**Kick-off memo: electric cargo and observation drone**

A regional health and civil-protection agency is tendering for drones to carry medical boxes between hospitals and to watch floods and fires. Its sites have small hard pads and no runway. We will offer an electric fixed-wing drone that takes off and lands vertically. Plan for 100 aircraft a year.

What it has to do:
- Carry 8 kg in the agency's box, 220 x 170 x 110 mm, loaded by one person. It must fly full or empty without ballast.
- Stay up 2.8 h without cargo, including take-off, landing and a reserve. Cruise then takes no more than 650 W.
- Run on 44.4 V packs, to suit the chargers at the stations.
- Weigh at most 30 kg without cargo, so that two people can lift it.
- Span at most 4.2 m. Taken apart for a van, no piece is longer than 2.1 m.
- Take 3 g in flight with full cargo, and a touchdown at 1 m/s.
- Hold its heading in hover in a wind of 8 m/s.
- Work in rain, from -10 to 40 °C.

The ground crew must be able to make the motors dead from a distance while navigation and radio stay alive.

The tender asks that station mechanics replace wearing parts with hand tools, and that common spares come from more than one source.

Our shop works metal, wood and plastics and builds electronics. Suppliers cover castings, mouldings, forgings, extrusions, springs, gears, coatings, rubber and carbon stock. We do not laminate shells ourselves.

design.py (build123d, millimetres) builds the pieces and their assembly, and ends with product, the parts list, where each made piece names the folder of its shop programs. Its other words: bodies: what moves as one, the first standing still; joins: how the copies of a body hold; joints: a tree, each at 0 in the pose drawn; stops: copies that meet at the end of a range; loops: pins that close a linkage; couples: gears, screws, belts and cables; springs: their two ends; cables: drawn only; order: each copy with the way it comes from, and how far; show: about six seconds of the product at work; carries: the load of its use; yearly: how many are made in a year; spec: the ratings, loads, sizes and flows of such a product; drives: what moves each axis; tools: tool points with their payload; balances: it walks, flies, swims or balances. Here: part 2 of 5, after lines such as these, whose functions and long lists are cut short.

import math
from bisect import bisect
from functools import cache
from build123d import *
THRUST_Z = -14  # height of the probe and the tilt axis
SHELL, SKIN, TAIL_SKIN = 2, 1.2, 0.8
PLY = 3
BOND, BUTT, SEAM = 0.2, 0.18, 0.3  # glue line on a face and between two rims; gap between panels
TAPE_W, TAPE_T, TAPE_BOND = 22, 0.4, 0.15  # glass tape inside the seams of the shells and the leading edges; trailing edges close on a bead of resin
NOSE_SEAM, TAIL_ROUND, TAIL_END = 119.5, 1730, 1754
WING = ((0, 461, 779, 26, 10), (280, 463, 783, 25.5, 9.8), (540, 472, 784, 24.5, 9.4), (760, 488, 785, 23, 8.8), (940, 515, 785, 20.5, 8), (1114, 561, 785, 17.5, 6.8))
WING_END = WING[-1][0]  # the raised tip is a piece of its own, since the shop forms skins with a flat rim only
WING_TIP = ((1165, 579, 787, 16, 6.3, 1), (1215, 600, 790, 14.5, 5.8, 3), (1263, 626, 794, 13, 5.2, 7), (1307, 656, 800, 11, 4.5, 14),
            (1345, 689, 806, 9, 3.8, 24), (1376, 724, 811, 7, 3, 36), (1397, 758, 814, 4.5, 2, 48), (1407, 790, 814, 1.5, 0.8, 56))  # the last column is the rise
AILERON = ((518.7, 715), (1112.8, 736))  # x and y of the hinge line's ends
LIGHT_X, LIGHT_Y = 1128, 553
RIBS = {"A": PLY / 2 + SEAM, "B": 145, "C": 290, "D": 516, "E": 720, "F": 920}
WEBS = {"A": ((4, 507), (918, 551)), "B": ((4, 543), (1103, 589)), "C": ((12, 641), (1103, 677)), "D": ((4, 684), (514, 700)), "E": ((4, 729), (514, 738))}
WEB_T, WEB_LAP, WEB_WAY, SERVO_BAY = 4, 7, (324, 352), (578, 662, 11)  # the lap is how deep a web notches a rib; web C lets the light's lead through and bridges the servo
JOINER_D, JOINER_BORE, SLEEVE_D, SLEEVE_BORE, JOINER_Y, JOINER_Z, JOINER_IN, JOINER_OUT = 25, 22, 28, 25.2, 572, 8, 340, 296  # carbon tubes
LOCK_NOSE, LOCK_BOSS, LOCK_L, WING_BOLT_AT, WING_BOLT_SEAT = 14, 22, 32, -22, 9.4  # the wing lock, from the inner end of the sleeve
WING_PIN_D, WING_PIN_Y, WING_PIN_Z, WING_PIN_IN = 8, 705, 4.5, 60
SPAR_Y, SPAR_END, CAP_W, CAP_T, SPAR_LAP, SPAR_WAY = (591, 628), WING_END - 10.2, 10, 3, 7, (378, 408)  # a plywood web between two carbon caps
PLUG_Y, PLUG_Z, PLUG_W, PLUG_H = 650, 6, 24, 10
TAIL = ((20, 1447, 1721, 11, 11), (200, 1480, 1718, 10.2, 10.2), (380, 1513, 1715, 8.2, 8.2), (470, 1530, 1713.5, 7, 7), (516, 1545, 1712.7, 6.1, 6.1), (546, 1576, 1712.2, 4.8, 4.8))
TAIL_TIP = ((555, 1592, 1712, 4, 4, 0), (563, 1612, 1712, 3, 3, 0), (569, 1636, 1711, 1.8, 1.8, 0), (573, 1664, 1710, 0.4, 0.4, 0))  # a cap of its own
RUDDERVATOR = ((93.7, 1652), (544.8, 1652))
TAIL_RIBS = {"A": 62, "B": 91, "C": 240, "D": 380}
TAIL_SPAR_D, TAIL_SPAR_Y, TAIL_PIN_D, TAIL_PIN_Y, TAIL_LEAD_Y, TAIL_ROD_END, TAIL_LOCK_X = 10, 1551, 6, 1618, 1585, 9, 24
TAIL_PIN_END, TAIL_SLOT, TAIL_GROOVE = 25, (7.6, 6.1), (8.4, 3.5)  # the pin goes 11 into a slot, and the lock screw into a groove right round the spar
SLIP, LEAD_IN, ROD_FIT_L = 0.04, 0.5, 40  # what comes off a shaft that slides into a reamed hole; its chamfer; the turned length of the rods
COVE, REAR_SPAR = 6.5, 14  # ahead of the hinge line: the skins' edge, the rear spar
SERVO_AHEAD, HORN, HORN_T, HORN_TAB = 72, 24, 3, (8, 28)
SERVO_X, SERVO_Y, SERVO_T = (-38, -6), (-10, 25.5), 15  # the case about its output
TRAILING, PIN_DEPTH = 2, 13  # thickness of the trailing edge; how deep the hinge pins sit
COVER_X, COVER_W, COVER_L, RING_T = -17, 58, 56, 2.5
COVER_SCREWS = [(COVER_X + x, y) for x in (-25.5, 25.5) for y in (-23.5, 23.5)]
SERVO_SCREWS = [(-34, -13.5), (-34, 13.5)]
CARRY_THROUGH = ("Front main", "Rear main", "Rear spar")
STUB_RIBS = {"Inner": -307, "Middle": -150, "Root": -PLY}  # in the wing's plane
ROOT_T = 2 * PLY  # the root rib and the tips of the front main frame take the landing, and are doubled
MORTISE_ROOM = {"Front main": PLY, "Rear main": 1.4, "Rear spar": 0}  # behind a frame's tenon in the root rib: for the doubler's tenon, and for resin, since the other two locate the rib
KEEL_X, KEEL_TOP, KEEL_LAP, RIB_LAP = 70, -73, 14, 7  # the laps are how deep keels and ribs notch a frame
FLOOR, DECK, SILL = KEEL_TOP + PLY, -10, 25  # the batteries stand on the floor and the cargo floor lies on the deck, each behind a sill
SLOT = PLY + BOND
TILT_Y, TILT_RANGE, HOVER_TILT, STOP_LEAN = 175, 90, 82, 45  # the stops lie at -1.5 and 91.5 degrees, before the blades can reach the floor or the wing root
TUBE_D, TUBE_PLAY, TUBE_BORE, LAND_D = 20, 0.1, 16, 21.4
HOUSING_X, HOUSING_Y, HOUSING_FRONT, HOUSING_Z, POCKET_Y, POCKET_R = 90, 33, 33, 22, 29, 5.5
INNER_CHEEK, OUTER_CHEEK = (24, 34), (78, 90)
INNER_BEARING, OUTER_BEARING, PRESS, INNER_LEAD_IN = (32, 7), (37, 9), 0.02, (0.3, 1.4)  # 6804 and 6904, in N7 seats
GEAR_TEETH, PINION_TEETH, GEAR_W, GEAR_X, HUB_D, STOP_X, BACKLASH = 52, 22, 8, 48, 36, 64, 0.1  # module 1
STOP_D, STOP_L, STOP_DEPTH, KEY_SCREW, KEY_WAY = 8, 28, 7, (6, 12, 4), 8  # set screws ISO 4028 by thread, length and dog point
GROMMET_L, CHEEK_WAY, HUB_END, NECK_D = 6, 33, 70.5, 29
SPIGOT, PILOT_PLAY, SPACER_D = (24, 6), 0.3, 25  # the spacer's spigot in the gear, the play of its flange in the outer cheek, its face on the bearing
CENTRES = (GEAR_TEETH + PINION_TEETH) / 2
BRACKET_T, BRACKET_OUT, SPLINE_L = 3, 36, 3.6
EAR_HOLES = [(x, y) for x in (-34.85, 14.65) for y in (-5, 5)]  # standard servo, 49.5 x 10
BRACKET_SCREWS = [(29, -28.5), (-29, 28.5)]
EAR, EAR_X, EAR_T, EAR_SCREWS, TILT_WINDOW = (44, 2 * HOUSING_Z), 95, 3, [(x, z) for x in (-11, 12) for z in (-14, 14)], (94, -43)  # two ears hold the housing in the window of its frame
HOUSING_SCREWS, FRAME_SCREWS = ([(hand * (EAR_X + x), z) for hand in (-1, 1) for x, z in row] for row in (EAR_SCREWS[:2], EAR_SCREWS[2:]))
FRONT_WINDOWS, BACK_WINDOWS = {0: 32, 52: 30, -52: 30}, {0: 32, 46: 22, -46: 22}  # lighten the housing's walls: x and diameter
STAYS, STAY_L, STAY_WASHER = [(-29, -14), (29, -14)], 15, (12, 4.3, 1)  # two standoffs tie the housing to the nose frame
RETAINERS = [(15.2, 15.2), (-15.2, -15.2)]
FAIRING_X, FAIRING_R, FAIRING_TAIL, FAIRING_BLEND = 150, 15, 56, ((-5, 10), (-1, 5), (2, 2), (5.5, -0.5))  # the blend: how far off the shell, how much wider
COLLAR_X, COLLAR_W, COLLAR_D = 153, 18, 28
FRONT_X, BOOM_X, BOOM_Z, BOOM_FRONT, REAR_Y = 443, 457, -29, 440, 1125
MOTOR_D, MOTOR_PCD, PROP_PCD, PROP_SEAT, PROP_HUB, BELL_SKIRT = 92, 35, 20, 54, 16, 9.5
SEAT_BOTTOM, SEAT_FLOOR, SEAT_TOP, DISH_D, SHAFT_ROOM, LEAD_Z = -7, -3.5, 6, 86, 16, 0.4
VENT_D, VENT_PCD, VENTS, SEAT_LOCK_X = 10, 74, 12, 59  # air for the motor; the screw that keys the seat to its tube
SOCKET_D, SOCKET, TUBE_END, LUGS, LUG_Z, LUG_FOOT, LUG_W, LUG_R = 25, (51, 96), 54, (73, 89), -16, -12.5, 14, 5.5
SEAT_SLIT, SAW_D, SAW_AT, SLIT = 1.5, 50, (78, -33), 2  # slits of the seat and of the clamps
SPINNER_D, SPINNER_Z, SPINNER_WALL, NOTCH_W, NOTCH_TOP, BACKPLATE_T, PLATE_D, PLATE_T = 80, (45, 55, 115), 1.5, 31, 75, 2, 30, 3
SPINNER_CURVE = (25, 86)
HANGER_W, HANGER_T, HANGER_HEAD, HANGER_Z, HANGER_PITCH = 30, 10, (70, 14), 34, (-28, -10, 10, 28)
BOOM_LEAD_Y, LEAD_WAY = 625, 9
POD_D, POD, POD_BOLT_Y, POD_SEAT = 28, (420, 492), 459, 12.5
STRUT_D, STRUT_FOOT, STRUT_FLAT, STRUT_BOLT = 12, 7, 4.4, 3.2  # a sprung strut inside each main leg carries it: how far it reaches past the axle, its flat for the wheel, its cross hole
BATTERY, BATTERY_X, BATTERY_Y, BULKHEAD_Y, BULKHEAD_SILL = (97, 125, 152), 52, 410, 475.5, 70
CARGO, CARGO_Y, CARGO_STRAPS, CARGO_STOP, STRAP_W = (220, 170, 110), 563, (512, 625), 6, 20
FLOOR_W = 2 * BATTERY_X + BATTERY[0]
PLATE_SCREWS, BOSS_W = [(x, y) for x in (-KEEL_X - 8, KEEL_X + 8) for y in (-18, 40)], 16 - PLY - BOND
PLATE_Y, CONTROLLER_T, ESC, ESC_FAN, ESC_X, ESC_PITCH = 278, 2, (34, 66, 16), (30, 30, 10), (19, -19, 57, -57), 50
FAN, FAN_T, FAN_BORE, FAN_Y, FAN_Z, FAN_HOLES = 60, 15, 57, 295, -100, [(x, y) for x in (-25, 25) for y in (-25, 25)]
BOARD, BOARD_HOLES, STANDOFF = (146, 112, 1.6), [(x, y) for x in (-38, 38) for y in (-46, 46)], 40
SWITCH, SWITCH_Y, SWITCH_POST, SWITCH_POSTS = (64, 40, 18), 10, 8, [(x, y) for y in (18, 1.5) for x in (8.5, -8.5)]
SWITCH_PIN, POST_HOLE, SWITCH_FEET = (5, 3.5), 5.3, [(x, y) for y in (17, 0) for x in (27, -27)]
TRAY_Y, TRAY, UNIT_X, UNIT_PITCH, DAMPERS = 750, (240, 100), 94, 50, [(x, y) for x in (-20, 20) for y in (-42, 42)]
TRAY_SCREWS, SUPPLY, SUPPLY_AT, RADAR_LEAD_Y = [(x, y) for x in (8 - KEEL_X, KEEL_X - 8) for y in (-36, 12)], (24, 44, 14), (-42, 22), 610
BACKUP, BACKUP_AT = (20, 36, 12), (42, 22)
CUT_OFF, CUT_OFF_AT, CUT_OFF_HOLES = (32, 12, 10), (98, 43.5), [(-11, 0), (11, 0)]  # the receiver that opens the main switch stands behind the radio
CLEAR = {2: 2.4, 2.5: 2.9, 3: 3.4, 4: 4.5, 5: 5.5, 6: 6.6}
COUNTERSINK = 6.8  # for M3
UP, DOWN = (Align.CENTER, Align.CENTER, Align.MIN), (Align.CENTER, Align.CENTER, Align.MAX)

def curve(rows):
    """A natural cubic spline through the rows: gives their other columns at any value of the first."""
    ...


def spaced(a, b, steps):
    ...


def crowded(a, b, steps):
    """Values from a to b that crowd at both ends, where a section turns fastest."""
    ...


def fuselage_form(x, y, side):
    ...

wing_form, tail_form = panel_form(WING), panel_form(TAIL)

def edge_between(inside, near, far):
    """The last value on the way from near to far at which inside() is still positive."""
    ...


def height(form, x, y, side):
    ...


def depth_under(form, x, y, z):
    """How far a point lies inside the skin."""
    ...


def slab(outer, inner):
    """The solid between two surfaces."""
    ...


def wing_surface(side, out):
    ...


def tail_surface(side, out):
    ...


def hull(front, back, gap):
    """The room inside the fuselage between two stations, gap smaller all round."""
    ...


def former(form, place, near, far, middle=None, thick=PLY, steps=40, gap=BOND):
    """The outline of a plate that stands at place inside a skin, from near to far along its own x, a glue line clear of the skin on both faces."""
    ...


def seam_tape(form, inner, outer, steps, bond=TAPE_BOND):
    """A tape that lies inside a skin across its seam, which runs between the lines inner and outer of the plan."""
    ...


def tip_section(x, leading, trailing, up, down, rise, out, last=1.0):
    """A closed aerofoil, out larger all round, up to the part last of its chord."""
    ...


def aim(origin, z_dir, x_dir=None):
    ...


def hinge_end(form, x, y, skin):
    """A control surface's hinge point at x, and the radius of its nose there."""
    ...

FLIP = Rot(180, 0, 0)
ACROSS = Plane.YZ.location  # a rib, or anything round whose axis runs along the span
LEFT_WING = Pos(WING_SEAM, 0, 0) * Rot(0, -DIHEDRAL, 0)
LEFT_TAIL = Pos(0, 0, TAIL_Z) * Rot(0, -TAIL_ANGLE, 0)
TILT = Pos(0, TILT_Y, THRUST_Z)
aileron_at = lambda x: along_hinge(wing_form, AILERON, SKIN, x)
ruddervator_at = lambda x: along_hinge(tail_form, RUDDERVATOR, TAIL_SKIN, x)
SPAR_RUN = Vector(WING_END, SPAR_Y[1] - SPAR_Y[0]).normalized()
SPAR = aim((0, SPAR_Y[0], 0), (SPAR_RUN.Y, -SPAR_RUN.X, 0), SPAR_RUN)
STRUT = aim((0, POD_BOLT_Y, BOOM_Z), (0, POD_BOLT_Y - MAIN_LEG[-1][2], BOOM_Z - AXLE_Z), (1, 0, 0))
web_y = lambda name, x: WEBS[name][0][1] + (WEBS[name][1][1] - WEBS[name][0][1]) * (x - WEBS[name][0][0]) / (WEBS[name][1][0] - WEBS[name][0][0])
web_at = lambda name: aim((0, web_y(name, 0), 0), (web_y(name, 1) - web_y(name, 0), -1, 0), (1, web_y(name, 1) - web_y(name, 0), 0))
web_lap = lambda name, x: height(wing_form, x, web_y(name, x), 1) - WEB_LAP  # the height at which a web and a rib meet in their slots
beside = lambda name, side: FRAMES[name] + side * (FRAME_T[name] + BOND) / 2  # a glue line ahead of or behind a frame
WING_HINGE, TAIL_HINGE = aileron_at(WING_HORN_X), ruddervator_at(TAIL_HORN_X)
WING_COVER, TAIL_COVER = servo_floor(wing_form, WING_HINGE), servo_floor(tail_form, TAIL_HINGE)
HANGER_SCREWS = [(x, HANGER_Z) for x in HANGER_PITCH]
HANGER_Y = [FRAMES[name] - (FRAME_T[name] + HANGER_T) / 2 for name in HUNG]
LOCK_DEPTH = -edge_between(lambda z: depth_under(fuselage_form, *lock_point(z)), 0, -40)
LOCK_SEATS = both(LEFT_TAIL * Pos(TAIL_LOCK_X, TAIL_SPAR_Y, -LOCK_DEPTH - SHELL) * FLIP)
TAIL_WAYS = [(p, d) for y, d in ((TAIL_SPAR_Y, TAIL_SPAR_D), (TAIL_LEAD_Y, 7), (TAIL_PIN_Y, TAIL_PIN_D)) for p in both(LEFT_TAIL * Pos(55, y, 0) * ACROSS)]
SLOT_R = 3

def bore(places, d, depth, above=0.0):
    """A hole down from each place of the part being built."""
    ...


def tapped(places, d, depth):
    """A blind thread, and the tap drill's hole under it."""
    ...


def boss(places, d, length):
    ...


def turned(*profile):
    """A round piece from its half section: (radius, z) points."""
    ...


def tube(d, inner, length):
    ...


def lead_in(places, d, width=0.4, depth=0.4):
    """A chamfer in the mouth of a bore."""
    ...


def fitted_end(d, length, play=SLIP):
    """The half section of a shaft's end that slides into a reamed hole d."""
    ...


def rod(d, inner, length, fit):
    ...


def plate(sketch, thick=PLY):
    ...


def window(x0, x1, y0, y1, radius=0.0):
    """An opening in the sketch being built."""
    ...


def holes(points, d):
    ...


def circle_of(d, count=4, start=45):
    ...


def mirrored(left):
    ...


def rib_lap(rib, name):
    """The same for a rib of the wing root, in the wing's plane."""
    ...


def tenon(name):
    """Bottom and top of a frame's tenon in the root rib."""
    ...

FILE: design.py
def stub_rib(name, near, far, thick=PLY):
    with BuildSketch() as sketch:
        add(former(fuselage_form, LEFT_WING * Pos(STUB_RIBS[name], 0, 0) * ACROSS, near, far, JOINER_Y, thick, gap=BOND / (10 if name == "Inner" else 2)))
        holes([(JOINER_Y, JOINER_Z)], SLEEVE_D + BOND)
        if name != "Inner":
            holes([(WING_PIN_Y, WING_PIN_Z)], WING_PIN_D + 2 + BOND)
        for frame in CARRY_THROUGH:
            bottom, top = tenon(frame) if name == "Root" else (-200, rib_lap(name, frame))
            window(beside(frame, -1), beside(frame, 1) + MORTISE_ROOM[frame] * (name == "Root"), bottom - BOND / 2, top + BOND / 2)
        if name == "Root":
            window(PLUG_Y - PLUG_W / 2 - 0.1, PLUG_Y + PLUG_W / 2 + 0.1, PLUG_Z - PLUG_H / 2 - 0.1, PLUG_Z + PLUG_H / 2 + 0.1)
        else:
            window(610, 676, *((-46, 88) if name == "Inner" else (-8, 30)), 14)
    return plate(sketch.sketch, thick)


def make_inner_rib():
    """The skins slope here, so it seats on the corners of its edges, in fillets of thickened resin"""
    return stub_rib("Inner", 520, 712)


def make_middle_rib():
    return stub_rib("Middle", 470, 750)


def make_root_rib():
    return stub_rib("Root", 400, 752, ROOT_T)


def make_battery_floor():
    """The straps pass round its edges and through the slot in its middle."""
    front, back = beside("Battery", 1), BULKHEAD_Y - SLOT / 2
    with BuildSketch() as sketch:
        with Locations((0, (front + back) / 2)):
            RectangleRounded(FLOOR_W, back - front, 6)
        with Locations((0, BATTERY_Y)):
            Rectangle(2 * BATTERY_X - BATTERY[0], STRAP_W + 6, mode=Mode.SUBTRACT)
        for hand in (1, -1):
            window(hand * 16, hand * 60, BATTERY_Y - 46, BATTERY_Y + 46, 16)
    return plate(sketch.sketch)


def make_battery_stop():
    """The bulkhead between batteries and cargo: it stands on the keels, and its shoulders carry the cargo floor."""
    side = [(FLOOR_W / 2, KEEL_TOP), (FLOOR_W / 2, DECK), (BULKHEAD_SILL, DECK), (BULKHEAD_SILL, DECK + SILL)]
    with BuildSketch() as sketch:
        Polygon(*side, *((-x, z) for x, z in side[::-1]), align=None)
        window(-56, 56, KEEL_TOP + 14, DECK - 12, 16)
    return plate(sketch.sketch)


def make_cargo_floor():
    """Bonded on the frames, it is their upper flange. A hand reaches the straps, and a key the screws of the dome, through its windows."""
    front, back = BULKHEAD_Y - PLY / 2, beside("Rear spar", 1)
    with BuildSketch() as sketch:
        with Locations((0, (front + back) / 2)):
            RectangleRounded(CARGO[0], back - front, 6)
        window(-BULKHEAD_SILL - BOND / 2, BULKHEAD_SILL + BOND / 2, 0, BULKHEAD_Y + SLOT / 2)
        for y0, y1 in ((492, 540), (606, 642), (660, 682)):
            window(-80, 80, y0, y1, 10)
    return plate(sketch.sketch)


def make_cargo_stop():
    with BuildSketch() as sketch:
        RectangleRounded(CARGO[0] - 20, CARGO_STOP, 2)
    return plate(sketch.sketch)


def make_avionics_tray():
    with BuildSketch() as sketch:
        RectangleRounded(*TRAY, 8)
        holes([*DAMPERS, *TRAY_SCREWS, *((x, y) for x in (-UNIT_X, UNIT_X) for _, y in UNIT_HOLES), *((x, y + v) for x, y in (SUPPLY_AT, BACKUP_AT) for _, v in SENSOR_HOLES),
               *((CUT_OFF_AT[0] + u, CUT_OFF_AT[1]) for u, _ in CUT_OFF_HOLES)], CLEAR[3])
        window(-18, 18, -30, 30, 12)
    return plate(sketch.sketch)


def make_controller_plate():
    """Carries the four motor controllers. Their fans blow toward its two slots, through which the belly fan draws the warm air."""
    with BuildSketch() as sketch:
        RectangleRounded(166, 124, 8)
        holes([*BOARD_HOLES, *PLATE_SCREWS, *((x, y) for x in ESC_X for _, y in ESC_HOLES)], CLEAR[3])
        with GridLocations(1, 94, 1, 2):
            SlotOverall(62, 20, mode=Mode.SUBTRACT)
        with Locations(*[(x, 0) for x in ESC_X]):
            RectangleRounded(26, 38, 5, mode=Mode.SUBTRACT)
    return plate(sketch.sketch, CONTROLLER_T)


def make_plate_boss():
    """Bonded to a keel; the controller plate and the avionics tray are screwed to four each, and lift out with all that they carry."""
    with BuildPart() as part:
        Box(BOSS_W, 16, 8, align=DOWN)
        bore([Location()], 4, 8)
    return part.part


def make_fan_duct():
    """Bonded in the belly round the outlet."""
    with BuildPart() as part:
        with BuildSketch(Plane((0, FAN_Y, FAN_Z))):
            RectangleRounded(FAN + 2, FAN + 2, 6)
            Circle(FAN_BORE / 2, mode=Mode.SUBTRACT)
            holes(FAN_HOLES, 5)
        extrude(amount=-30)
        add(hull(FAN_Y - FAN, FAN_Y + FAN, 0.15), mode=Mode.INTERSECT)
    return part.part


def make_power_board():
    with BuildPart() as part:
        with BuildSketch():
            RectangleRounded(*BOARD[:2], 3)
            holes(BOARD_HOLES + SWITCH_FEET, 3.2)
            holes(SWITCH_POSTS, POST_HOLE)
        extrude(amount=BOARD[2])
    return part.part


def make_tail_block():
    """Takes the spar of each tail panel in a reamed hole, and its pin in a milled slot that allows 0.8 either way on their spacing."""
    front, back = TAIL_SPAR_Y - 10, TAIL_PIN_Y + 7
    with BuildPart() as part:
        add(hull(front, back, 0.15))
        add(hull(TAIL_SPAR_Y + 10, TAIL_PIN_Y - 7, 2.2), mode=Mode.SUBTRACT)
        bore([aim((0, back, 14), (0, 1, 0))], 22, back - front, 1)
        for place, d in TAIL_WAYS[:4]:
            bore([place], d, 55 - TAIL_ROD_END)
        with BuildSketch(*(Plane(place) for place, _ in TAIL_WAYS[4:])):
            SlotOverall(*TAIL_SLOT)
        extrude(amount=TAIL_PIN_END - 1 - 55, mode=Mode.SUBTRACT)
        bore(LOCK_SEATS, 5, SHELL + LOCK_DEPTH)
    return part.part


# ---------------------------------------------------------------- Wings and tail

SLEEVE_END = [(LOCK_NOSE / 2, -LOCK_L), (LOCK_BOSS / 2, -LOCK_L), (LOCK_BOSS / 2, -3), (SLEEVE_D / 2, -3), (SLEEVE_D / 2, 0), (JOINER_D / 2 + 0.05, 0), (JOINER_D / 2 + 0.05, 5.5), (JOINER_D / 2 - 0.45, 6),
              (LOCK_NOSE / 2 + 1, 6), (LOCK_NOSE / 2, 5)]
SLEEVE_FLOOR, PLUG_COLLAR, PLUG_SHANK = 6, 3, 20
# The joiner's plug, from the face that bears in the sleeve: nose, collar with its lead-in, shank.
JOINER_PLUG = [(LOCK_NOSE / 2 - 1.5, -LOCK_L - SLEEVE_FLOOR + 2), (LOCK_NOSE / 2 - 0.05, -LOCK_L - SLEEVE_FLOOR + 3.5), (LOCK_NOSE / 2 - 0.05, 0), (JOINER_D / 2 - 2, 0), (JOINER_D / 2, 2), (JOINER_D / 2, PLUG_COLLAR),
               (JOINER_BORE / 2 - 0.05, PLUG_COLLAR), (JOINER_BORE / 2 - 0.05, PLUG_COLLAR + PLUG_SHANK - LEAD_IN), (JOINER_BORE / 2 - 0.05 - LEAD_IN, PLUG_COLLAR + PLUG_SHANK)]
PLUG_HOLLOW, PLUG_FLOOR, JOINER_L = 18, 2.7, JOINER_IN - SLEEVE_FLOOR - PLUG_COLLAR + JOINER_OUT
WING_BOLT = aim((0, WING_BOLT_SEAT, WING_BOLT_AT), (0, 1, 0))
PLUG_THREAD = Pos(0, 0, -SLEEVE_FLOOR) * WING_BOLT
# Diameter, bore, length.
PIN_SLEEVE, INCIDENCE_PIN = (WING_PIN_D + 2, WING_PIN_D + 0.2, 4 - STUB_RIBS["Middle"]), (WING_PIN_D, WING_PIN_D - 2, WING_PIN_IN + RIBS["B"] + 4)
TAIL_SPAR, TAIL_PIN = (TAIL_SPAR_D, TAIL_SPAR_D - 5, TAIL_RIBS["D"] + 4 - TAIL_ROD_END), (TAIL_PIN_D, 0, TAIL_RIBS["B"] + 3 - TAIL_PIN_END)
TAIL_PIN_FIT, GROOVE_AT = 15, TAIL_LOCK_X - TAIL_ROD_END


def make_sleeve_end():
    """The wing bolt goes down through it and through the nose of the joiner's plug, beside the cargo and in sight from the hatch."""
    with BuildPart() as part:
        add(turned(*SLEEVE_END))
        with Locations(WING_BOLT):
            Box(LOCK_BOSS, LOCK_BOSS, LOCK_BOSS, align=UP, mode=Mode.SUBTRACT)
        bore([WING_BOLT], CLEAR[6], LOCK_BOSS)
    return part.part


def make_joiner_plug():
    """Bonded into the joiner, which it leads into the sleeve."""
    (_, tip), (_, end) = JOINER_PLUG[0], JOINER_PLUG[-1]
    with BuildPart() as part:
        add(turned((0, tip), *JOINER_PLUG, (PLUG_HOLLOW / 2, end), (PLUG_HOLLOW / 2, PLUG_FLOOR + PLUG_HOLLOW / 2 * math.tan(math.radians(20))), (0, PLUG_FLOOR)))
        bore([PLUG_THREAD], 6, LOCK_BOSS)
    return part.part


def make_pin_sleeve():
    return tube(*PIN_SLEEVE)


def make_incidence_pin():
    return rod(*INCIDENCE_PIN, ROD_FIT_L)


def spar_point(run, side, inset):
    """A point of the spar's outline, so far inside the skin that lies over or under a cap."""
    edges = [(SPAR * Pos(run, 0, across)).position for across in (-CAP_W / 2, CAP_W / 2)]
    return run, side * (min(abs(height(wing_form, p.X, p.Y, side)) for p in edges) - BOND / 2 - inset)


def spar_band(first, second):
    """The outline between two such lines, from the root to the tip."""
    a, b = ([spar_point(run, *line) for run in spaced(2 * SEAM, SPAR_END, 12)] for line in (first, second))
    with BuildSketch() as sketch:
        with BuildLine():
            for points in (a, b):
                Spline(*points)
            for end in (0, -1):
                Line(a[end], b[end])
        make_face()
    return sketch.sketch


def spar_cap(side):
    """Bought straight, and drawn as it lies against the skin."""
    return plate(spar_band((side, 0), (side, CAP_T)), CAP_W)


def make_wing_spar():
    """The shear web between the caps; the ribs are slotted into it."""
    with BuildSketch() as sketch:
        add(spar_band((1, CAP_T + BOND / 2), (-1, CAP_T + BOND / 2)))
        for x in RIBS.values():
            window(x / SPAR_RUN.X - SLOT / 2 - BOND / 2, x / SPAR_RUN.X + SLOT / 2 + BOND / 2, SPAR_LAP, 50)
        window(*SPAR_WAY, SPAR_LAP - 3, SPAR_LAP + 3, 2.9)  # for the light's lead
    return plate(sketch.sketch)


def make_core_web(name):
    """Slotted down on to the ribs, and bonded to both skins."""
    (start, _), (end, _) = WEBS[name]
    along = lambda x: x / Plane(web_at(name)).x_dir.X
    with BuildSketch() as sketch:
        add(former(wing_form, web_at(name), along(start), along(end), thick=WEB_T, steps=20, gap=BOND / 4))
        for x in RIBS.values():
            if start < x < end:
                window(along(x) - PLY / 2 - BOND, along(x) + PLY / 2 + BOND, -50, web_lap(name, x) + BOND / 2)
        if name == "C":
            window(*WEB_WAY, SPAR_LAP - 3, SPAR_LAP + 3, 2.9)
            window(*SERVO_BAY[:2], -50, SERVO_BAY[2], 4)
    return plate(sketch.sketch, WEB_T)


def nose_tape(form, rows, start, end):
    return seam_tape(form, *([(x, curve(rows)(x)[0] + aft) for x in (start, end)] for aft in (60, -60)), 24)


@cache
def make_left_wing_seam_tape():
    return nose_tape(wing_form, WING, 1, WING_END - 11)


def make_tail_seam_tape():
    return nose_tape(tail_form, TAIL, TAIL_RIBS["A"] + PLY, TAIL[-1][0] - 11)


def make_tail_spar():
    """The dog of the lock screw bears on the floor of its groove, however the tube was turned when it was bonded."""
    with BuildPart() as part:
        add(rod(*TAIL_SPAR, ROD_FIT_L))
        with BuildSketch(Plane.XY.offset(GROOVE_AT)):
            Circle(TAIL_SPAR_D)
            Circle(TAIL_GROOVE[0] / 2, mode=Mode.SUBTRACT)
        extrude(amount=TAIL_GROOVE[1] / 2, both=True, mode=Mode.SUBTRACT)
    return part.part


def make_tail_pin():
    return rod(*TAIL_PIN, TAIL_PIN_FIT)


def bay_outline(hinge_at, start, end):
    """The plan of the cut-out for a control surface."""
    a, b = (hinge_at(x).position for x in (start, end + 10))
    return [(a.X, a.Y - COVE), (b.X, b.Y - COVE), (b.X, b.Y + 120), (a.X, a.Y + 120)]


WING_BAY = bay_outline(aileron_at, RIBS["D"] + PLY / 2, WING_END)
TAIL_BAY = bay_outline(ruddervator_at, TAIL_RIBS["B"] + PLY / 2, TAIL[-1][0])


def cover_outline(cover):
    return [tuple((cover * Pos(COVER_X + x * (COVER_W / 2 + SEAM), y * (COVER_L / 2 + SEAM))).position)[:2] for x, y in ((-1, -1), (1, -1), (1, 1), (-1, 1))]


@cache
def tail_root(side):
    """The plan of the line where a tail skin meets the tail cone."""
    line = []
    for y in crowded(TAIL[0][1] + 4, TAIL[0][2] + 1, 16):
        heights = [height(tail_form, 45, y, side) + side * out for out in (0, TAIL_SKIN)]
        line.append((max(edge_between(lambda x: depth_under(fuselage_form, *(LEFT_TAIL * Pos(x, y, z)).position) + SHELL + 2 * SEAM, 18, 80) for z in heights), y))
    return line


def panel_skin(outer, inner, bay, cover=None, root=None):
    with BuildPart() as part:
        add(slab(outer, inner))
        with BuildSketch():
            add(rounded(bay, SLOT_R))
            if cover:
                fillet(Polygon(*cover_outline(cover), align=None).vertices(), SLOT_R + 0.5)
            if root:
                with BuildLine():
                    Spline(*root)
                    Polyline(root[-1], (root[-1][0], TAIL_END), (0, TAIL_END), (0, 1440), (root[0][0], 1440), root[0])
                make_face()
        extrude(amount=50, both=True, dir=(0, 0, 1), mode=Mode.SUBTRACT)
    return part.part


@cache
def make_left_wing_upper_skin():
    return panel_skin(wing_surface(1, SKIN), wing_surface(1, 0), WING_BAY)


@cache
def make_left_wing_lower_skin():
    return panel_skin(wing_surface(-1, SKIN), wing_surface(-1, 0), WING_BAY, WING_COVER)


@cache
def make_left_tail_upper_skin():
    return panel_skin(tail_surface(1, TAIL_SKIN), tail_surface(1, 0), TAIL_BAY, root=tail_root(1))


@cache
def make_left_tail_lower_skin():
    return panel_skin(tail_surface(-1, TAIL_SKIN), tail_surface(-1, 0), TAIL_BAY, TAIL_COVER, tail_root(-1))


def make_right_wing_upper_skin():
    return mirrored(make_left_wing_upper_skin())


def make_right_wing_lower_skin():
    return mirrored(make_left_wing_lower_skin())


def make_right_tail_upper_skin():
    return mirrored(make_left_tail_upper_skin())


def make_right_tail_lower_skin():
    return mirrored(make_left_tail_lower_skin())


def make_wing_rib(name):
    """Ribs A to C hold the joiner, and D the aileron's inner bush; E and F end at the rear spar"""
    x, hinge = RIBS[name], aileron_at(RIBS[name]).position
    leading, run = curve(WING)(x)[0], x / SPAR_RUN.X
    spar, webs = (SPAR * Pos(run, 0, 0)).position.Y, {web: web_y(web, x) for web in WEBS}
    with BuildSketch() as sketch:
        add(former(wing_form, Pos(x, 0, 0) * ACROSS, leading + TAPE_W / 2 + 2, hinge.Y - REAR_SPAR - SLOT / 2 - 0.05 if name in "EF" else 755, 640, steps=30))
        for side in (1, -1):
            window(spar - CAP_W / 2 - BOND, spar + CAP_W / 2 + BOND, spar_point(run, side, CAP_T + BOND / 2)[1], side * 50)
        window(spar - SLOT / 2 - BOND / 2, spar + SLOT / 2 + BOND / 2, -50, SPAR_LAP + BOND / 2)
        for web, ((start, _), (end, _)) in WEBS.items():
            if start < x < end:
                window(webs[web] - WEB_T / 2 - BOND, webs[web] + WEB_T / 2 + BOND, web_lap(web, x) - BOND / 2, 50)
        window(webs["A"] + 9, webs["B"] - 9, 0, 11, 5)
        if name in "ABC":
            holes([(JOINER_Y, JOINER_Z)], JOINER_D + BOND)
        else:
            window(webs["B"] + 9, spar - 12, 0, 11, 5)
        if name in "AB":
            holes([(WING_PIN_Y, WING_PIN_Z)], WING_PIN_D + BOND)
        if name == "A":
            window(PLUG_Y - PLUG_W / 2 - 0.1, PLUG_Y + PLUG_W / 2 + 0.1, PLUG_Z - PLUG_H / 2 - 0.1, PLUG_Z + PLUG_H / 2 + 0.1)
        else:
            window(spar + 12, webs["C"] - 9, 0, 11, 5)
        if name in "BCD":
            window(webs["C"] + 9, webs["D"] - 9, 0, 11, 5)
        if name == "D":
            holes([(hinge.Y, hinge.Z)], 4.8)
    return plate(sketch.sketch)


def make_tail_rib(name):
    x = TAIL_RIBS[name]
    with BuildSketch() as sketch:
        add(former(tail_form, Pos(x, 0, 0) * ACROSS, curve(TAIL)(x)[0] + TAPE_W / 2 + 2, 1695 if name in "AB" else RUDDERVATOR[0][1] - REAR_SPAR - SLOT / 2, 1600, steps=30))
        holes([(TAIL_SPAR_Y, 0)], TAIL_SPAR_D + BOND)
        window(TAIL_LEAD_Y - 18, TAIL_LEAD_Y + 18, -4, 4, 3.9)
        if name in "AB":
            holes([(TAIL_PIN_Y, 0)], TAIL_PIN_D + BOND)
        if name == "B":
            holes([(RUDDERVATOR[0][1], 0)], 4.6)
    return plate(sketch.sketch)


WING_WEB = aileron_at(RIBS["D"] + PLY / 2) * Pos(0, -REAR_SPAR, 0) * Plane.XZ.location
TAIL_WEB = ruddervator_at(TAIL_RIBS["B"] + PLY / 2) * Pos(0, -REAR_SPAR, 0) * Plane.XZ.location


def make_wing_rear_spar():
    return plate(former(wing_form, WING_WEB, -0.35, WING_END - RIBS["D"] - PLY / 2 - 0.4, steps=12))


def make_tail_rear_spar():
    return plate(former(tail_form, TAIL_WEB, 0.1, TAIL[-1][0] - TAIL_RIBS["B"] - PLY / 2 - 0.1, steps=16))


def halved(rows):
    """The rows with one more between each two."""
    return sorted([*rows, *(((a[0] + b[0]) / 2, *curve(rows)((a[0] + b[0]) / 2)) for a, b in zip(rows, rows[1:]))])


def tip(form, rows, last, skin, hinge):
    """A tip with its spigot, which is bonded into the skins, and the seat of the outer hinge bush."""
    x = last[0]
    with BuildPart() as part:
        add(Solid.make_loft([tip_section(*row, skin) for row in halved((last + (0,), *rows))]))
        with BuildSketch(Plane.YZ.offset(x)):
            add(former(form, Pos(x - 5, 0, 0) * ACROSS, last[1] - 50, hinge.position.Y - REAR_SPAR - PLY, hinge.position.Y - 40, thick=10, steps=20))
        extrude(amount=-10)
        bore([hinge * Rot(0, -90, 0)], 4.6, 9, 1)
    return part.part


@cache
def make_left_wing_tip():
    light = aim((LIGHT_X, LIGHT_Y, 2), (0, -1, 0))
    room = [(WING_END + 2, 563, 785, 17.2, 6.6, 0), *halved((WING[-1] + (0,), *WING_TIP))[1:13]]
    bush = aileron_at(WING_END) * Rot(0, -90, 0)
    with BuildPart() as part:
        add(tip(wing_form, WING_TIP, WING[-1], SKIN, aileron_at(WING_END)))
        add(Solid.make_loft([tip_section(x, leading + 3, trailing, up, down, rise, 0, 0.93) for x, leading, trailing, up, down, rise in room]), mode=Mode.SUBTRACT)
        boss([bush * Pos(0, 0, -1)], 8, 11)
        with BuildSketch(Plane(light)):
            Circle(8)
        with BuildSketch(Plane(light * Pos(0, 0, -22))):
            Circle(9)
        with BuildSketch(Plane(Pos(0, 0, 4) * light * Pos(0, 0, -50))):
            Circle(8)
        loft()
        bore([bush], 4.6, 9)
        with BuildSketch(Plane.YZ.offset(WING_END + 5)):  # for the light's lead, and to let the powder out
            with Locations((610, 4.6), (668, 4.6)):
                SlotOverall(52, 15)
        extrude(amount=-20, mode=Mode.SUBTRACT)
        bore([light], 10.2, 52)
    return part.part


def make_right_wing_tip():
    return mirrored(make_left_wing_tip())


def make_tail_tip():
    return tip(tail_form, TAIL_TIP, TAIL[-1], TAIL_SKIN, ruddervator_at(TAIL[-1][0]))


def surface_sections(form, rows, ends, skin):
    """Both ends of a control surface: hinge point, nose radius, trailing edge."""
    return [(*hinge_end(form, x, y, skin), curve(rows)(x)[1] + skin) for x, y in ends]


AILERON_ENDS, RUDDERVATOR_ENDS = surface_sections(wing_form, WING, AILERON, SKIN), surface_sections(tail_form, TAIL, RUDDERVATOR, TAIL_SKIN)


def control_surface(ends, hinge_at, horn):
    with BuildPart() as part:
        for centre, radius, trailing in ends:
            y, z = centre.Y, centre.Z
            with BuildSketch(Plane.YZ.offset(centre.X)):
                with BuildLine():
                    ThreePointArc((y, z + radius), (y - radius, z), (y, z - radius))
                    Polyline((y, z - radius), (trailing, -TRAILING / 2), (trailing, TRAILING / 2), (y, z + radius))
                make_face()
        loft(ruled=True)
        with Locations(hinge_at(ends[0][0].X) * Rot(0, -90, 0), hinge_at(ends[1][0].X) * Rot(0, 90, 0)):
            add(turned((0, 1), (1.55, 1), (1.55, -PIN_DEPTH - 1), (0, -PIN_DEPTH - 1.9)), mode=Mode.SUBTRACT)
        with BuildSketch(Plane(horn)):
            with Locations((-HORN_T / 2, sum(HORN_TAB) / 2)):
                SlotCenterToCenter(HORN_TAB[1] - HORN_TAB[0], HORN_T + BOND, rotation=90)
        extrude(amount=-20, mode=Mode.SUBTRACT)
    return part.part


@cache
def make_left_aileron():
    return control_surface(AILERON_ENDS, aileron_at, WING_HINGE)


@cache
def make_left_ruddervator():
    return control_surface(RUDDERVATOR_ENDS, ruddervator_at, TAIL_HINGE)


def make_right_aileron():
    return mirrored(make_left_aileron())


def make_right_ruddervator():
    return mirrored(make_left_ruddervator())


def make_horn():
    with BuildSketch() as sketch:
        Polygon((HORN_TAB[0], -0.15), (HORN_TAB[0], -11), (-2, -HORN + 4), (3, -HORN - 3.3), (HORN_TAB[1], -7), (HORN_TAB[1], -0.15), align=None)
        with Locations((0, -HORN)):
            Circle(4.6)
        holes([(0, -HORN)], 3)
    return plate(sketch.sketch, HORN_T)


def make_servo_ring():
    """Bonded inside the lower skin; the cover is screwed to it"""
    with BuildSketch() as sketch:
        with Locations((COVER_X, 0)):
            RectangleRounded(COVER_W + 10, COVER_L + 12, 5)
        for width, length in ((COVER_W - 4, 38), (COVER_W - 16, COVER_L - 4)):
            window(COVER_X - width / 2, COVER_X + width / 2, -length / 2, length / 2, 1)
        holes(COVER_SCREWS, 2)
    return plate(sketch.sketch, RING_T)


def make_servo_cover():
    with BuildSketch() as sketch:
        with Locations((COVER_X, 0)):
            RectangleRounded(COVER_W, COVER_L, SLOT_R + 0.5)
        holes(COVER_SCREWS + SERVO_SCREWS, CLEAR[2])
        with Locations((-HORN_T / 2, -sum(SERVO_Y) / 2)):
            SlotOverall(26, HORN_T + 3, rotation=90, mode=Mode.SUBTRACT)
    return plate(sketch.sketch, 1)


# ---------------------------------------------------------------- Tilt drive

def housing_outline():
    return [(-72, -HOUSING_FRONT), (72, -HOUSING_FRONT), (HOUSING_X, -22), (HOUSING_X, HOUSING_Y), (-HOUSING_X, HOUSING_Y), (-HOUSING_X, -22)]


def housing_pockets():
    gear = [(INNER_CHEEK[1], -POCKET_Y), (70, -POCKET_Y), (OUTER_CHEEK[0], -24), (OUTER_CHEEK[0], POCKET_Y), (INNER_CHEEK[1], POCKET_Y)]
    return [gear, [(-x, y) for x, y in gear[::-1]], [(x * INNER_CHEEK[0], y * POCKET_Y) for x, y in ((-1, -1), (1, -1), (1, 1), (-1, 1))]]


HOUSING_ENDS = [Rot(0, 0, turn) * Pos(HOUSING_X, 0, 0) * ACROSS for turn in (0, 180)]

HOUSING_BORES = [(OUTER_BEARING[0] - PRESS, OUTER_BEARING[1]), (CHEEK_WAY, HOUSING_X - OUTER_CHEEK[0] + 1), (INNER_BEARING[0] - PRESS, HOUSING_X - INNER_CHEEK[1] + INNER_BEARING[1]),
                 (28, HOUSING_X - INNER_CHEEK[0] + 1)]


def make_tilt_housing():
    """Carries all four tilt bearings; the upper edges of its gear pockets stop the arms"""
    with BuildPart() as part:
        with BuildSketch():
            Polygon(*housing_outline(), align=None)
            for pocket in housing_pockets():
                add(rounded(pocket, POCKET_R), mode=Mode.SUBTRACT)
        extrude(amount=HOUSING_Z, both=True)
        for d, depth in HOUSING_BORES:
            bore(HOUSING_ENDS, d, depth)
        lead_in(HOUSING_ENDS, HOUSING_BORES[0][0])
        lead_in([end * Pos(0, 0, INNER_CHEEK[1] - HOUSING_X) for end in HOUSING_ENDS], HOUSING_BORES[2][0], *INNER_LEAD_IN)
        bore([aim((x, HOUSING_Y, 0), (0, 1, 0)) for x in (-STOP_X, STOP_X)], KEY_WAY, HOUSING_Y - POCKET_Y)
        for y, windows in ((-HOUSING_FRONT, FRONT_WINDOWS), (HOUSING_Y, BACK_WINDOWS)):
            for x, d in windows.items():
                bore([aim((x, y, 0), (0, y, 0))], d, abs(y) - POCKET_Y + POCKET_R)
        bore([end * Pos(*p) for end in HOUSING_ENDS for p in RETAINERS], 3, HOUSING_X - OUTER_CHEEK[0])
        tapped([(x, y, HOUSING_Z) for x, y in BRACKET_SCREWS], 3, 7)
        tapped([aim((x, HOUSING_Y, z), (0, 1, 0)) for x, z in HOUSING_SCREWS], 4, 9)
        tapped([aim((x, -HOUSING_FRONT, z), (0, -1, 0)) for x, z in STAYS], 4, 10)
    return part.part


def make_housing_ear():
    """Screwed to the back of the housing, and from the bay into tee nuts in the tilt frame"""
    with BuildSketch() as sketch:
        RectangleRounded(*EAR, 5)
        holes(EAR_SCREWS, CLEAR[4])
    return plate(sketch.sketch, EAR_T)


def rounded(corners, radius):
    face = Face(Wire.make_polygon(corners))
    return face.fillet_2d(radius, face.vertices())


def teeth(count):
    """The outline of an involute spur gear of module 1, with a tooth on +x."""
    pitch, base = count / 2, count / 2 * math.cos(math.radians(20))
    roll = lambda r: math.sqrt(max(r * r - base * base, 0)) / base - math.acos(min(base / r, 1))
    half = lambda r: (math.pi / 2 - BACKLASH) / count + roll(pitch) - roll(r)
    at = lambda r, turn: (r * math.cos(turn), r * math.sin(turn))
    radii, edges = spaced(pitch - 1.25, pitch + 1, 6), []
    for k in range(count):
        turn, step = 2 * math.pi * k / count, 2 * math.pi / count
        rising, falling = [at(r, turn - half(r)) for r in radii], [at(r, turn + half(r)) for r in radii[::-1]]
        edges += [Edge.make_spline(rising), Edge.make_three_point_arc(rising[-1], at(radii[-1], turn), falling[0]), Edge.make_spline(falling),
                  Edge.make_three_point_arc(falling[-1], at(radii[0], turn + step / 2), at(radii[0], turn + step - half(radii[0])))]
    return Face(Wire(edges))


GEAR_END = OUTER_CHEEK[0] - 0.2
GEAR_BLANK = [(TUBE_D / 2, INNER_CHEEK[1] + 0.6), (TUBE_D / 2 + 0.5, INNER_CHEEK[1] + 0.1), (11.9, INNER_CHEEK[1] + 0.1), (11.9, GEAR_X), (GEAR_TEETH / 2 + 1, GEAR_X), (GEAR_TEETH / 2 + 1, GEAR_X + GEAR_W),
              (HUB_D / 2, GEAR_X + GEAR_W), (HUB_D / 2, HUB_END), (NECK_D / 2, HUB_END), (NECK_D / 2, GEAR_END)]
GEAR_BORE = [(SPIGOT[0] / 2 + LEAD_IN, GEAR_END), (SPIGOT[0] / 2, GEAR_END - LEAD_IN), (SPIGOT[0] / 2, GEAR_END - SPIGOT[1]), (TUBE_D / 2 + LEAD_IN, GEAR_END - SPIGOT[1]), (TUBE_D / 2, GEAR_END - SPIGOT[1] - LEAD_IN)]
# The spacer, from the face that bears on the gear: spigot, flange, and the boss that bears on the inner ring of the outer bearing.
SPACER_L, SPACER_BORE = HOUSING_X - OUTER_BEARING[1] - GEAR_END - 0.1, TUBE_D + 0.2
SPACER = [*((r, z - SPIGOT[1] + 0.5) for r, z in fitted_end(SPIGOT[0], SPIGOT[1] - 0.5)[:3]), ((CHEEK_WAY - PILOT_PLAY) / 2, 0), ((CHEEK_WAY - PILOT_PLAY) / 2, SPACER_L - 0.6), (SPACER_D / 2, SPACER_L - 0.6),
          (SPACER_D / 2, SPACER_L), (SPACER_BORE / 2 + LEAD_IN, SPACER_L), (SPACER_BORE / 2, SPACER_L - LEAD_IN)]


STOP_SEAT = aim((HUB_D / 2, 0, STOP_X), (1, 0, 0))
KEY_SEATS = [Rot(0, 0, hand * (90 + STOP_LEAN)) * STOP_SEAT for hand in (-1, 1)]


def make_tilt_gear():
    """It carries the stop pin. A dog-point screw keys it to the arm, in the thread that looks aft on its side; z counts from the centre line"""
    with BuildPart() as part:
        add(turned(*GEAR_BLANK, *GEAR_BORE))
        with BuildSketch(Plane.XY.offset(GEAR_X)):
            Circle(GEAR_TEETH)
            add(teeth(GEAR_TEETH), mode=Mode.SUBTRACT)
        extrude(amount=GEAR_W, mode=Mode.SUBTRACT)
        bore([STOP_SEAT], STOP_D - PRESS, HUB_D / 2)
        bore(KEY_SEATS, KEY_SCREW[0], HUB_D / 2 - TUBE_BORE / 2)
    return part.part


def spline_25(play=0.0):
    """The 25-tooth output spline of a standard servo."""
    return [p for pair in zip(circle_of(5.9 + play, 25, 0), circle_of(5.3 + play, 25, 7.2)) for p in pair]


def make_tilt_pinion():
    with BuildPart() as part:
        with BuildSketch():
            add(teeth(PINION_TEETH))
            Polygon(*spline_25(0.06), align=None, mode=Mode.SUBTRACT)
        extrude(amount=GEAR_W)
        bore([(0, 0, GEAR_W)], 8, GEAR_W - SPLINE_L)
    return part.part


def make_arm_spacer():
    """While the arm is out, its flange rests in the outer cheek and its spigot holds the gear in mesh, both within 0.2 of the axis"""
    return turned((SPACER_BORE / 2, SPACER[0][1]), *SPACER)


BRACKET_TABS = [(-20.5, -10.5), (30.7, 41)]  # along y on the left, either side of the servo's case
BRACKET_TOP = CENTRES - HOUSING_Z + 11


def make_servo_bracket():
    """Holds both tilt servos back to back"""
    flat = BRACKET_OUT - 2 * BRACKET_T
    with BuildPart() as part:
        with BuildSketch():
            Rectangle(2 * flat, 2 * BRACKET_TABS[1][1])
            with Locations(*BRACKET_SCREWS):
                Rectangle(12, 10)
            holes(BRACKET_SCREWS, CLEAR[3])
            RectangleRounded(36, 50, 8, mode=Mode.SUBTRACT)
        extrude(amount=BRACKET_T)
        for turn in (0, 180):
            for near, far in BRACKET_TABS:
                with BuildSketch(Plane(Rot(0, 0, turn) * Pos(0, far, 0) * Plane.XZ.location)):
                    with BuildLine():
                        for r in (BRACKET_T, 2 * BRACKET_T):
                            CenterArc((flat, 2 * BRACKET_T), r, -90, 90)
                        Line((flat, 0), (flat, BRACKET_T))
                        Polyline((BRACKET_OUT, 2 * BRACKET_T), (BRACKET_OUT, BRACKET_TOP), (BRACKET_OUT - BRACKET_T, BRACKET_TOP), (BRACKET_OUT - BRACKET_T, 2 * BRACKET_T))
                    make_face()
                extrude(amount=far - near)
        bore([p * Pos(*hole) for p in SERVO_SEATS for hole in EAR_HOLES], 3, BRACKET_T)
    return part.part


SERVO_SEATS = [Rot(0, 0, turn) * aim((BRACKET_OUT, 0, CENTRES - HOUSING_Z), (1, 0, 0), (0, -1, 0)) for turn in (0, 180)]
ARM_START = INNER_CHEEK[0] + 2
ARM_L, BOOM_L = FRONT_X - TUBE_END - ARM_START, REAR_Y - TUBE_END - BOOM_FRONT
TUBE_R, LAND = (TUBE_D - TUBE_PLAY) / 2, HOUSING_X - ARM_START  # the land stops on the outer bearing
ARM_JOURNAL = [*fitted_end(TUBE_D, LAND)[:3], (LAND_D / 2, LAND), (LAND_D / 2, LAND + 4)]
ARM_SHANK = [(TUBE_R, LAND + 5), (TUBE_R, ARM_L - LEAD_IN), (TUBE_R - LEAD_IN, ARM_L)]
ARM_KEY = aim((TUBE_D / 2, 0, STOP_X - ARM_START), (1, 0, 0))
ARM_LOCK, BOOM_LOCK = (aim((side * TUBE_D / 2, 0, length + TUBE_END - SEAT_LOCK_X), (side, 0, 0)) for side, length in ((1, ARM_L), (-1, BOOM_L)))


def make_tilt_arm():
    """The hole for the gear's key and the thread for the motor seat lie on one line, so that the stops fix the line of thrust."""
    with BuildPart() as part:
        add(turned(*ARM_JOURNAL, *ARM_SHANK, (TUBE_BORE / 2, ARM_L), (TUBE_BORE / 2, 0)))
        bore([ARM_KEY], KEY_SCREW[2], TUBE_D / 2)
        bore([ARM_LOCK], 3, TUBE_D / 2)
    return part.part


def fairing_outline(wider):
    with BuildSketch() as sketch:
        with BuildLine():
            CenterArc((TILT_Y, THRUST_Z), FAIRING_R + wider, 0, 360)
            CenterArc((TILT_Y + FAIRING_TAIL - 3, THRUST_Z), 3 + wider, 0, 360)
        make_hull()
    return sketch.face()


@cache
def make_left_fairing():
    (y0, x0), (y1, x1) = ((y, edge_between(lambda x: depth_under(fuselage_form, x, y, THRUST_Z) + SHELL, 0, 200)) for y in (TILT_Y - FAIRING_R, TILT_Y + FAIRING_TAIL))
    slope = (x1 - x0) / (y1 - y0)
    on_shell = lambda off: Matrix([[1, slope, 0, x0 + off - slope * y0], [0, 1, 0, 0], [0, 0, 1, 0], [0, 0, 0, 1]])
    with BuildPart() as part:
        with BuildSketch(Plane.YZ.offset(90)):
            add(fairing_outline(0))
        extrude(amount=FAIRING_X - 90)
        fillet(part.faces().sort_by(Axis.X)[-1].edges(), 2)
        add(Solid.make_loft([(ACROSS * fairing_outline(wider)).outer_wire().transform_geometry(on_shell(off)) for off, wider in FAIRING_BLEND]))
        add(hull(TILT_Y - 40, TILT_Y + FAIRING_TAIL + 20, -SHELL - BOND / 2), mode=Mode.SUBTRACT)
        bore([TILT * Pos(FAIRING_X, 0, 0) * ACROSS], TUBE_D + 2, 70)
    return part.part


def make_right_fairing():
    return mirrored(make_left_fairing())


def clamp_lug(radius, screw):
    """Sizes of the slit lug under a clamp ring: its width, its far end, and the place of its screw."""
    return 4 * screw + 2, -radius - 2.2 * screw, -radius - 0.9 * screw


def split_clamp(outline, thick, radius, screw):
    width, end, at = clamp_lug(radius, screw)
    with BuildPart() as part:
        with BuildSketch():
            add(outline)
            Circle(TUBE_D / 2, mode=Mode.SUBTRACT)
            window(-SLIT / 2, SLIT / 2, end - 1, 0)
        extrude(amount=thick / 2, both=True)
        lead_in([turn * Pos(0, 0, thick / 2) for turn in (Location(), FLIP)], TUBE_D)
        bore([aim((width / 2, at, 0), (1, 0, 0))], CLEAR[screw], width / 2, 4)
        bore([aim((0, at, 0), (1, 0, 0))], screw, width / 2 + 4)
    return part.part


def clamp_outline(radius, screw, head=None):
    width, end, _ = clamp_lug(radius, screw)
    with BuildSketch() as sketch:
        Circle(radius)
        with Locations((0, end / 2)):
            RectangleRounded(width, -end, 1.5)
        if head:
            with Locations((0, HANGER_Z / 2)):
                Rectangle(2 * radius, HANGER_Z)
            with Locations((0, HANGER_Z)):
                RectangleRounded(*head, 3)
            fillet([v for v in sketch.vertices() if abs(abs(v.X) - radius) < 0.01 and v.Y > radius], 3.2)
        fillet([v for v in sketch.vertices() if abs(abs(v.X) - width / 2) < 0.01 and abs(math.hypot(v.X, v.Y) - radius) < 0.01 and v.Y < 0], 3.2)
    return sketch.sketch


def make_arm_collar():
    return split_clamp(clamp_outline(COLLAR_D / 2, 3), COLLAR_W, COLLAR_D / 2, 3)


def make_boom_hanger():
    """Its head is bonded and screwed to a frame. In the front hangers a cross screw keeps the boom from turning"""
    with BuildPart() as part:
        add(split_clamp(clamp_outline(HANGER_W / 2, 4, HANGER_HEAD), HANGER_T, HANGER_W / 2, 4))
        bore([(x, y, HANGER_T / 2) for x, y in HANGER_SCREWS], 4, HANGER_T)
        bore([CROSS_SCREW], 4, HANGER_W + 1, 1)
        bore([CROSS_SCREW], CLEAR[4], HANGER_W / 2, 1)
    return part.part


CROSS_SCREW, CROSS_HOLE = Pos(HANGER_W / 2, 0, 0) * ACROSS, 4.2
BOOM_SLOT = (BOOM_LEAD_Y + 7 - BOOM_FRONT, 24, 9)  # middle, length and width of the way in for the motor leads


BOOM_PROFILE = [(TUBE_R - 0.4, 0), (TUBE_R, 0.4), (TUBE_R, BOOM_L - 0.4), (TUBE_R - 0.4, BOOM_L)]
BOOM = aim((0, BOOM_FRONT, BOOM_Z), (0, 1, 0), (0, 0, 1))
BOOM_STRUT = BOOM.inverse() * STRUT * Pos(0, 0, TUBE_D / 2 + 1)


def make_boom():
    with BuildPart() as part:
        add(turned((TUBE_BORE / 2, 0), *BOOM_PROFILE, (TUBE_BORE / 2, BOOM_L)))
        with BuildSketch(Plane((0, 0, BOOM_SLOT[0]), (0, 0, 1), (1, 0, 0))):
            SlotOverall(*BOOM_SLOT[1:])
        extrude(amount=TUBE_D, mode=Mode.SUBTRACT)
        with Locations(Pos(0, 0, POD_BOLT_Y - BOOM_FRONT) * Rot(90, 0, 0)):
            Hole(STRUT_BOLT / 2)
        with Locations(Pos(0, 0, HANGER_Y[0] - BOOM_FRONT) * Rot(90, 0, 0)):
            Hole(CROSS_HOLE / 2)
        bore([BOOM_STRUT], STRUT_D, TUBE_D + 2)
        bore([BOOM_LOCK], 3, TUBE_D / 2)
    return part.part


# ---------------------------------------------------------------- Rotors

def seat_plan(end):
    with BuildSketch() as sketch:
        Circle(MOTOR_D / 2)
        with Locations((end / 2, 0)):
            Rectangle(end, SOCKET_D)
        fillet(sketch.vertices().filter_by_position(Axis.X, MOTOR_D / 4, MOTOR_D / 2 - 0.1), POCKET_R)
    return sketch.sketch


def socket_section():
    foot = LUG_Z - LUG_R
    with BuildSketch() as sketch:
        Circle(SOCKET_D / 2)
        with Locations((0, foot / 2)):
            Rectangle(LUG_W, -foot)
        fillet(sketch.vertices().filter_by_position(Axis.Y, -SOCKET_D / 2, -1), POCKET_R)
    return sketch.sketch


SEAT_LOCK, SEAT_VENTS = Pos(SEAT_LOCK_X, 0, LUG_FOOT) * FLIP, circle_of(VENT_PCD, VENTS, 0)[1:]


def make_motor_seat():
    """A vented dish for the motor, and a slit socket with two lugs that clamp it on the tube. A countersunk screw into the tube sets its angle."""
    with BuildPart() as part:
        with BuildSketch(Plane.YZ.offset(SOCKET[0])):
            add(socket_section())
        extrude(amount=SOCKET[1] - SOCKET[0])
        with BuildSketch(Plane.XZ):
            with Locations((0, LUG_FOOT)):
                Rectangle(4 * SOCKET[1], 30, align=(Align.CENTER, Align.MAX))
            with Locations(*[(x, LUG_Z / 2) for x in LUGS]):
                SlotCenterToCenter(-LUG_Z, 2 * LUG_R, rotation=90, mode=Mode.SUBTRACT)
        extrude(amount=SOCKET_D, both=True, mode=Mode.SUBTRACT)
        with BuildSketch(Plane.XY.offset(SEAT_BOTTOM)):
            add(seat_plan(SOCKET[0] + 10))
            window(SOCKET[0], SOCKET[1], -MOTOR_D, MOTOR_D)
        extrude(amount=SEAT_TOP - SEAT_BOTTOM)
        bore([(0, 0, SEAT_TOP)], DISH_D, SEAT_TOP - SEAT_FLOOR)
        bore([Pos(SOCKET[1], 0, 0) * ACROSS], TUBE_D, SOCKET[1] - TUBE_END)
        lead_in([Pos(SOCKET[1], 0, 0) * ACROSS], TUBE_D)
        with Locations(SEAT_LOCK):
            CounterSinkHole(CLEAR[3] / 2, COUNTERSINK / 2, depth=5, counter_sink_angle=90)
        bore([Pos(SOCKET[1], 0, LEAD_Z) * ACROSS], LEAD_WAY, SOCKET[1] - DISH_D / 2 + 2)
        with BuildSketch(Plane.XZ):
            SlotCenterPoint((SAW_AT[0] + SAW_D / 2, SAW_AT[1]), SAW_AT, SAW_D)
        extrude(amount=SEAT_SLIT / 2, both=True, mode=Mode.SUBTRACT)
        bore([aim((x, LUG_W / 2, LUG_Z), (0, 1, 0)) for x in LUGS], CLEAR[3], LUG_W / 2, 1)
        bore([aim((x, 0, LUG_Z), (0, 1, 0)) for x in LUGS], 3, LUG_W / 2 + 1)
        bore([(x, y, SEAT_FLOOR) for x, y in circle_of(MOTOR_PCD)], CLEAR[4], 5)
        bore([(0, 0, SEAT_FLOOR)], SHAFT_ROOM, 5)
        bore([(x, y, SEAT_FLOOR) for x, y in SEAT_VENTS], VENT_D, 5)
    return part.part


def spinner_lines(less=0.0):
    """Three points of the spinner's curve, from the skirt to the tip."""
    return [(SPINNER_D / 2 - less, SPINNER_Z[1]), (SPINNER_CURVE[0] - 1.3 * less, SPINNER_CURVE[1]), (0.6, SPINNER_Z[2])]


SPINNER_ROOM = [(SPINNER_D / 2 - SPINNER_WALL, SPINNER_Z[0]), (SPINNER_D / 2 - SPINNER_WALL, SPINNER_Z[1] + 1), (32.5, 69), (25.5, 81), (17, 93), (10, 101)]
SPINNER_SCREWS = [aim((0, y * SPINNER_D / 2, sum(SPINNER_Z[:2]) / 2), (0, y, 0)) for y in (1, -1)]


def make_spinner():
    with BuildPart() as part:
        with BuildSketch(Plane.XZ):
            with BuildLine():
                skirt, middle, point = spinner_lines()
                ThreePointArc(skirt, middle, point)
                Polyline(point, (0, point[1]), (0, SPINNER_ROOM[-1][1]), *SPINNER_ROOM[::-1], (skirt[0], SPINNER_Z[0]), skirt)
            make_face()
        revolve(axis=Axis.Z)
        with Locations((0, 0, NOTCH_TOP)):
            Box(2 * SPINNER_D, NOTCH_W, NOTCH_TOP, align=DOWN, mode=Mode.SUBTRACT)
        bore(SPINNER_SCREWS, CLEAR[2.5], 4, 1)
    return part.part


BACKPLATE = [(5.05, PROP_SEAT), (34.5, PROP_SEAT), (34.5, SPINNER_Z[0] + 1), (SPINNER_ROOM[0][0] - 0.05, SPINNER_Z[0] + 1), (SPINNER_ROOM[0][0] - 0.05, PROP_SEAT + BACKPLATE_T - 0.5),
             (SPINNER_ROOM[0][0] - 0.55, PROP_SEAT + BACKPLATE_T), (5.05, PROP_SEAT + BACKPLATE_T)]
BACKPLATE_HOLE, BACKPLATE_HOLES = 14, circle_of(52, 6, 0)  # lighten it


def make_spinner_backplate():
    with BuildPart() as part:
        add(turned(*BACKPLATE))
        bore([(x, y, PROP_SEAT + BACKPLATE_T) for x, y in circle_of(PROP_PCD)], CLEAR[3], BACKPLATE_T)
        bore([(x, y, PROP_SEAT + BACKPLATE_T) for x, y in BACKPLATE_HOLES], BACKPLATE_HOLE, BACKPLATE_T)
        bore(SPINNER_SCREWS, 2.5, 7)
    return part.part


def make_propeller_plate():
    with BuildPart() as part:
        Cylinder(PLATE_D / 2, PLATE_T, align=UP)
        with Locations(*[(x, y, PLATE_T) for x, y in circle_of(PROP_PCD)]):
            CounterSinkHole(CLEAR[3] / 2, COUNTERSINK / 2, counter_sink_angle=90)
    return part.part


def blade_section(radius, chord, angle, thick, rise):
    place = Pos(radius, 0, PROP_HUB / 2 + rise) * Rot(angle, 0, 0)
    points = [(place * Pos(0, chord / 2 * math.cos(t), thick / 2 * math.sin(t) * (1 + 0.35 * math.cos(t)))).position for t in spaced(0.1 - math.pi, math.pi - 0.1, 12)]
    return Wire([Edge.make_spline(points, parameters=list(range(13))), Edge.make_line(points[-1], points[0])])


def propeller(rows):
    """Bought; turns anticlockwise about +z."""
    blade = Solid.make_loft([blade_section(r, *curve(rows)(r)) for r in spaced(rows[0][0], rows[-1][0], 14)])
    with BuildPart() as part:
        Cylinder(17, PROP_HUB, align=UP)
        with PolarLocations(0, 2):
            add(blade)
        bore([(0, 0, PROP_HUB)], 10.1, PROP_HUB)
        bore([(x, y, PROP_HUB) for x, y in circle_of(PROP_PCD)], 3.2, PROP_HUB)
    return part.part


def make_motor_stator(stack):
    """Bought: base, bearing tube and wound stator of 80 x stack."""
    low, high = 22.5 - stack / 2, 22.5 + stack / 2
    with BuildPart() as part:
        add(turned((7.6, SEAT_FLOOR), (31, SEAT_FLOOR), (31, 4), (15, 6), (15, low - 2), (37, low - 2), (40, low), (40, high), (37, high + 1.5), (15, high + 1.5), (15, 37), (7.6, 37)))
        with Locations((0, 0, 22.5)):
            with PolarLocations(34, 24):
                Box(16, 2, stack + 6, mode=Mode.SUBTRACT)
        bore([aim((x, y, SEAT_FLOOR), (0, 0, -1)) for x, y in circle_of(MOTOR_PCD)], 4, 7)
    return part.part


def make_motor_bell():
    """Bought: fluted magnet ring, slotted crown, propeller seat and shaft."""
    r = MOTOR_D / 2
    with BuildPart() as part:
        add(turned((0, -2), (7.5, -2), (7.5, 37.5), (38, 37.5), (40.4, 35.5), (40.4, BELL_SKIRT), (r, BELL_SKIRT), (r, 35), (r - 5, 43.5), (r - 12, 44), (18, 45), (18, PROP_SEAT), (5, PROP_SEAT),
                   (5, PROP_SEAT + 9.5), (4.5, PROP_SEAT + 10), (0, PROP_SEAT + 10)))
        with Locations((0, 0, 41.5)):
            with PolarLocations(r - 6, 12):
                Box(12, 13, 7, mode=Mode.SUBTRACT)
            with PolarLocations(r + 0.5, 12):
                Cylinder(1.2, 80, mode=Mode.SUBTRACT)
        bore([(x, y, PROP_SEAT) for x, y in circle_of(PROP_PCD)], 3, 13)
    return part.part


# ---------------------------------------------------------------- Legs

def axle_at(rows, inboard):
    z, x, y, *_ = rows[-1]
    return Pos(x - inboard, y, z) * Rot(0, -90, 0)
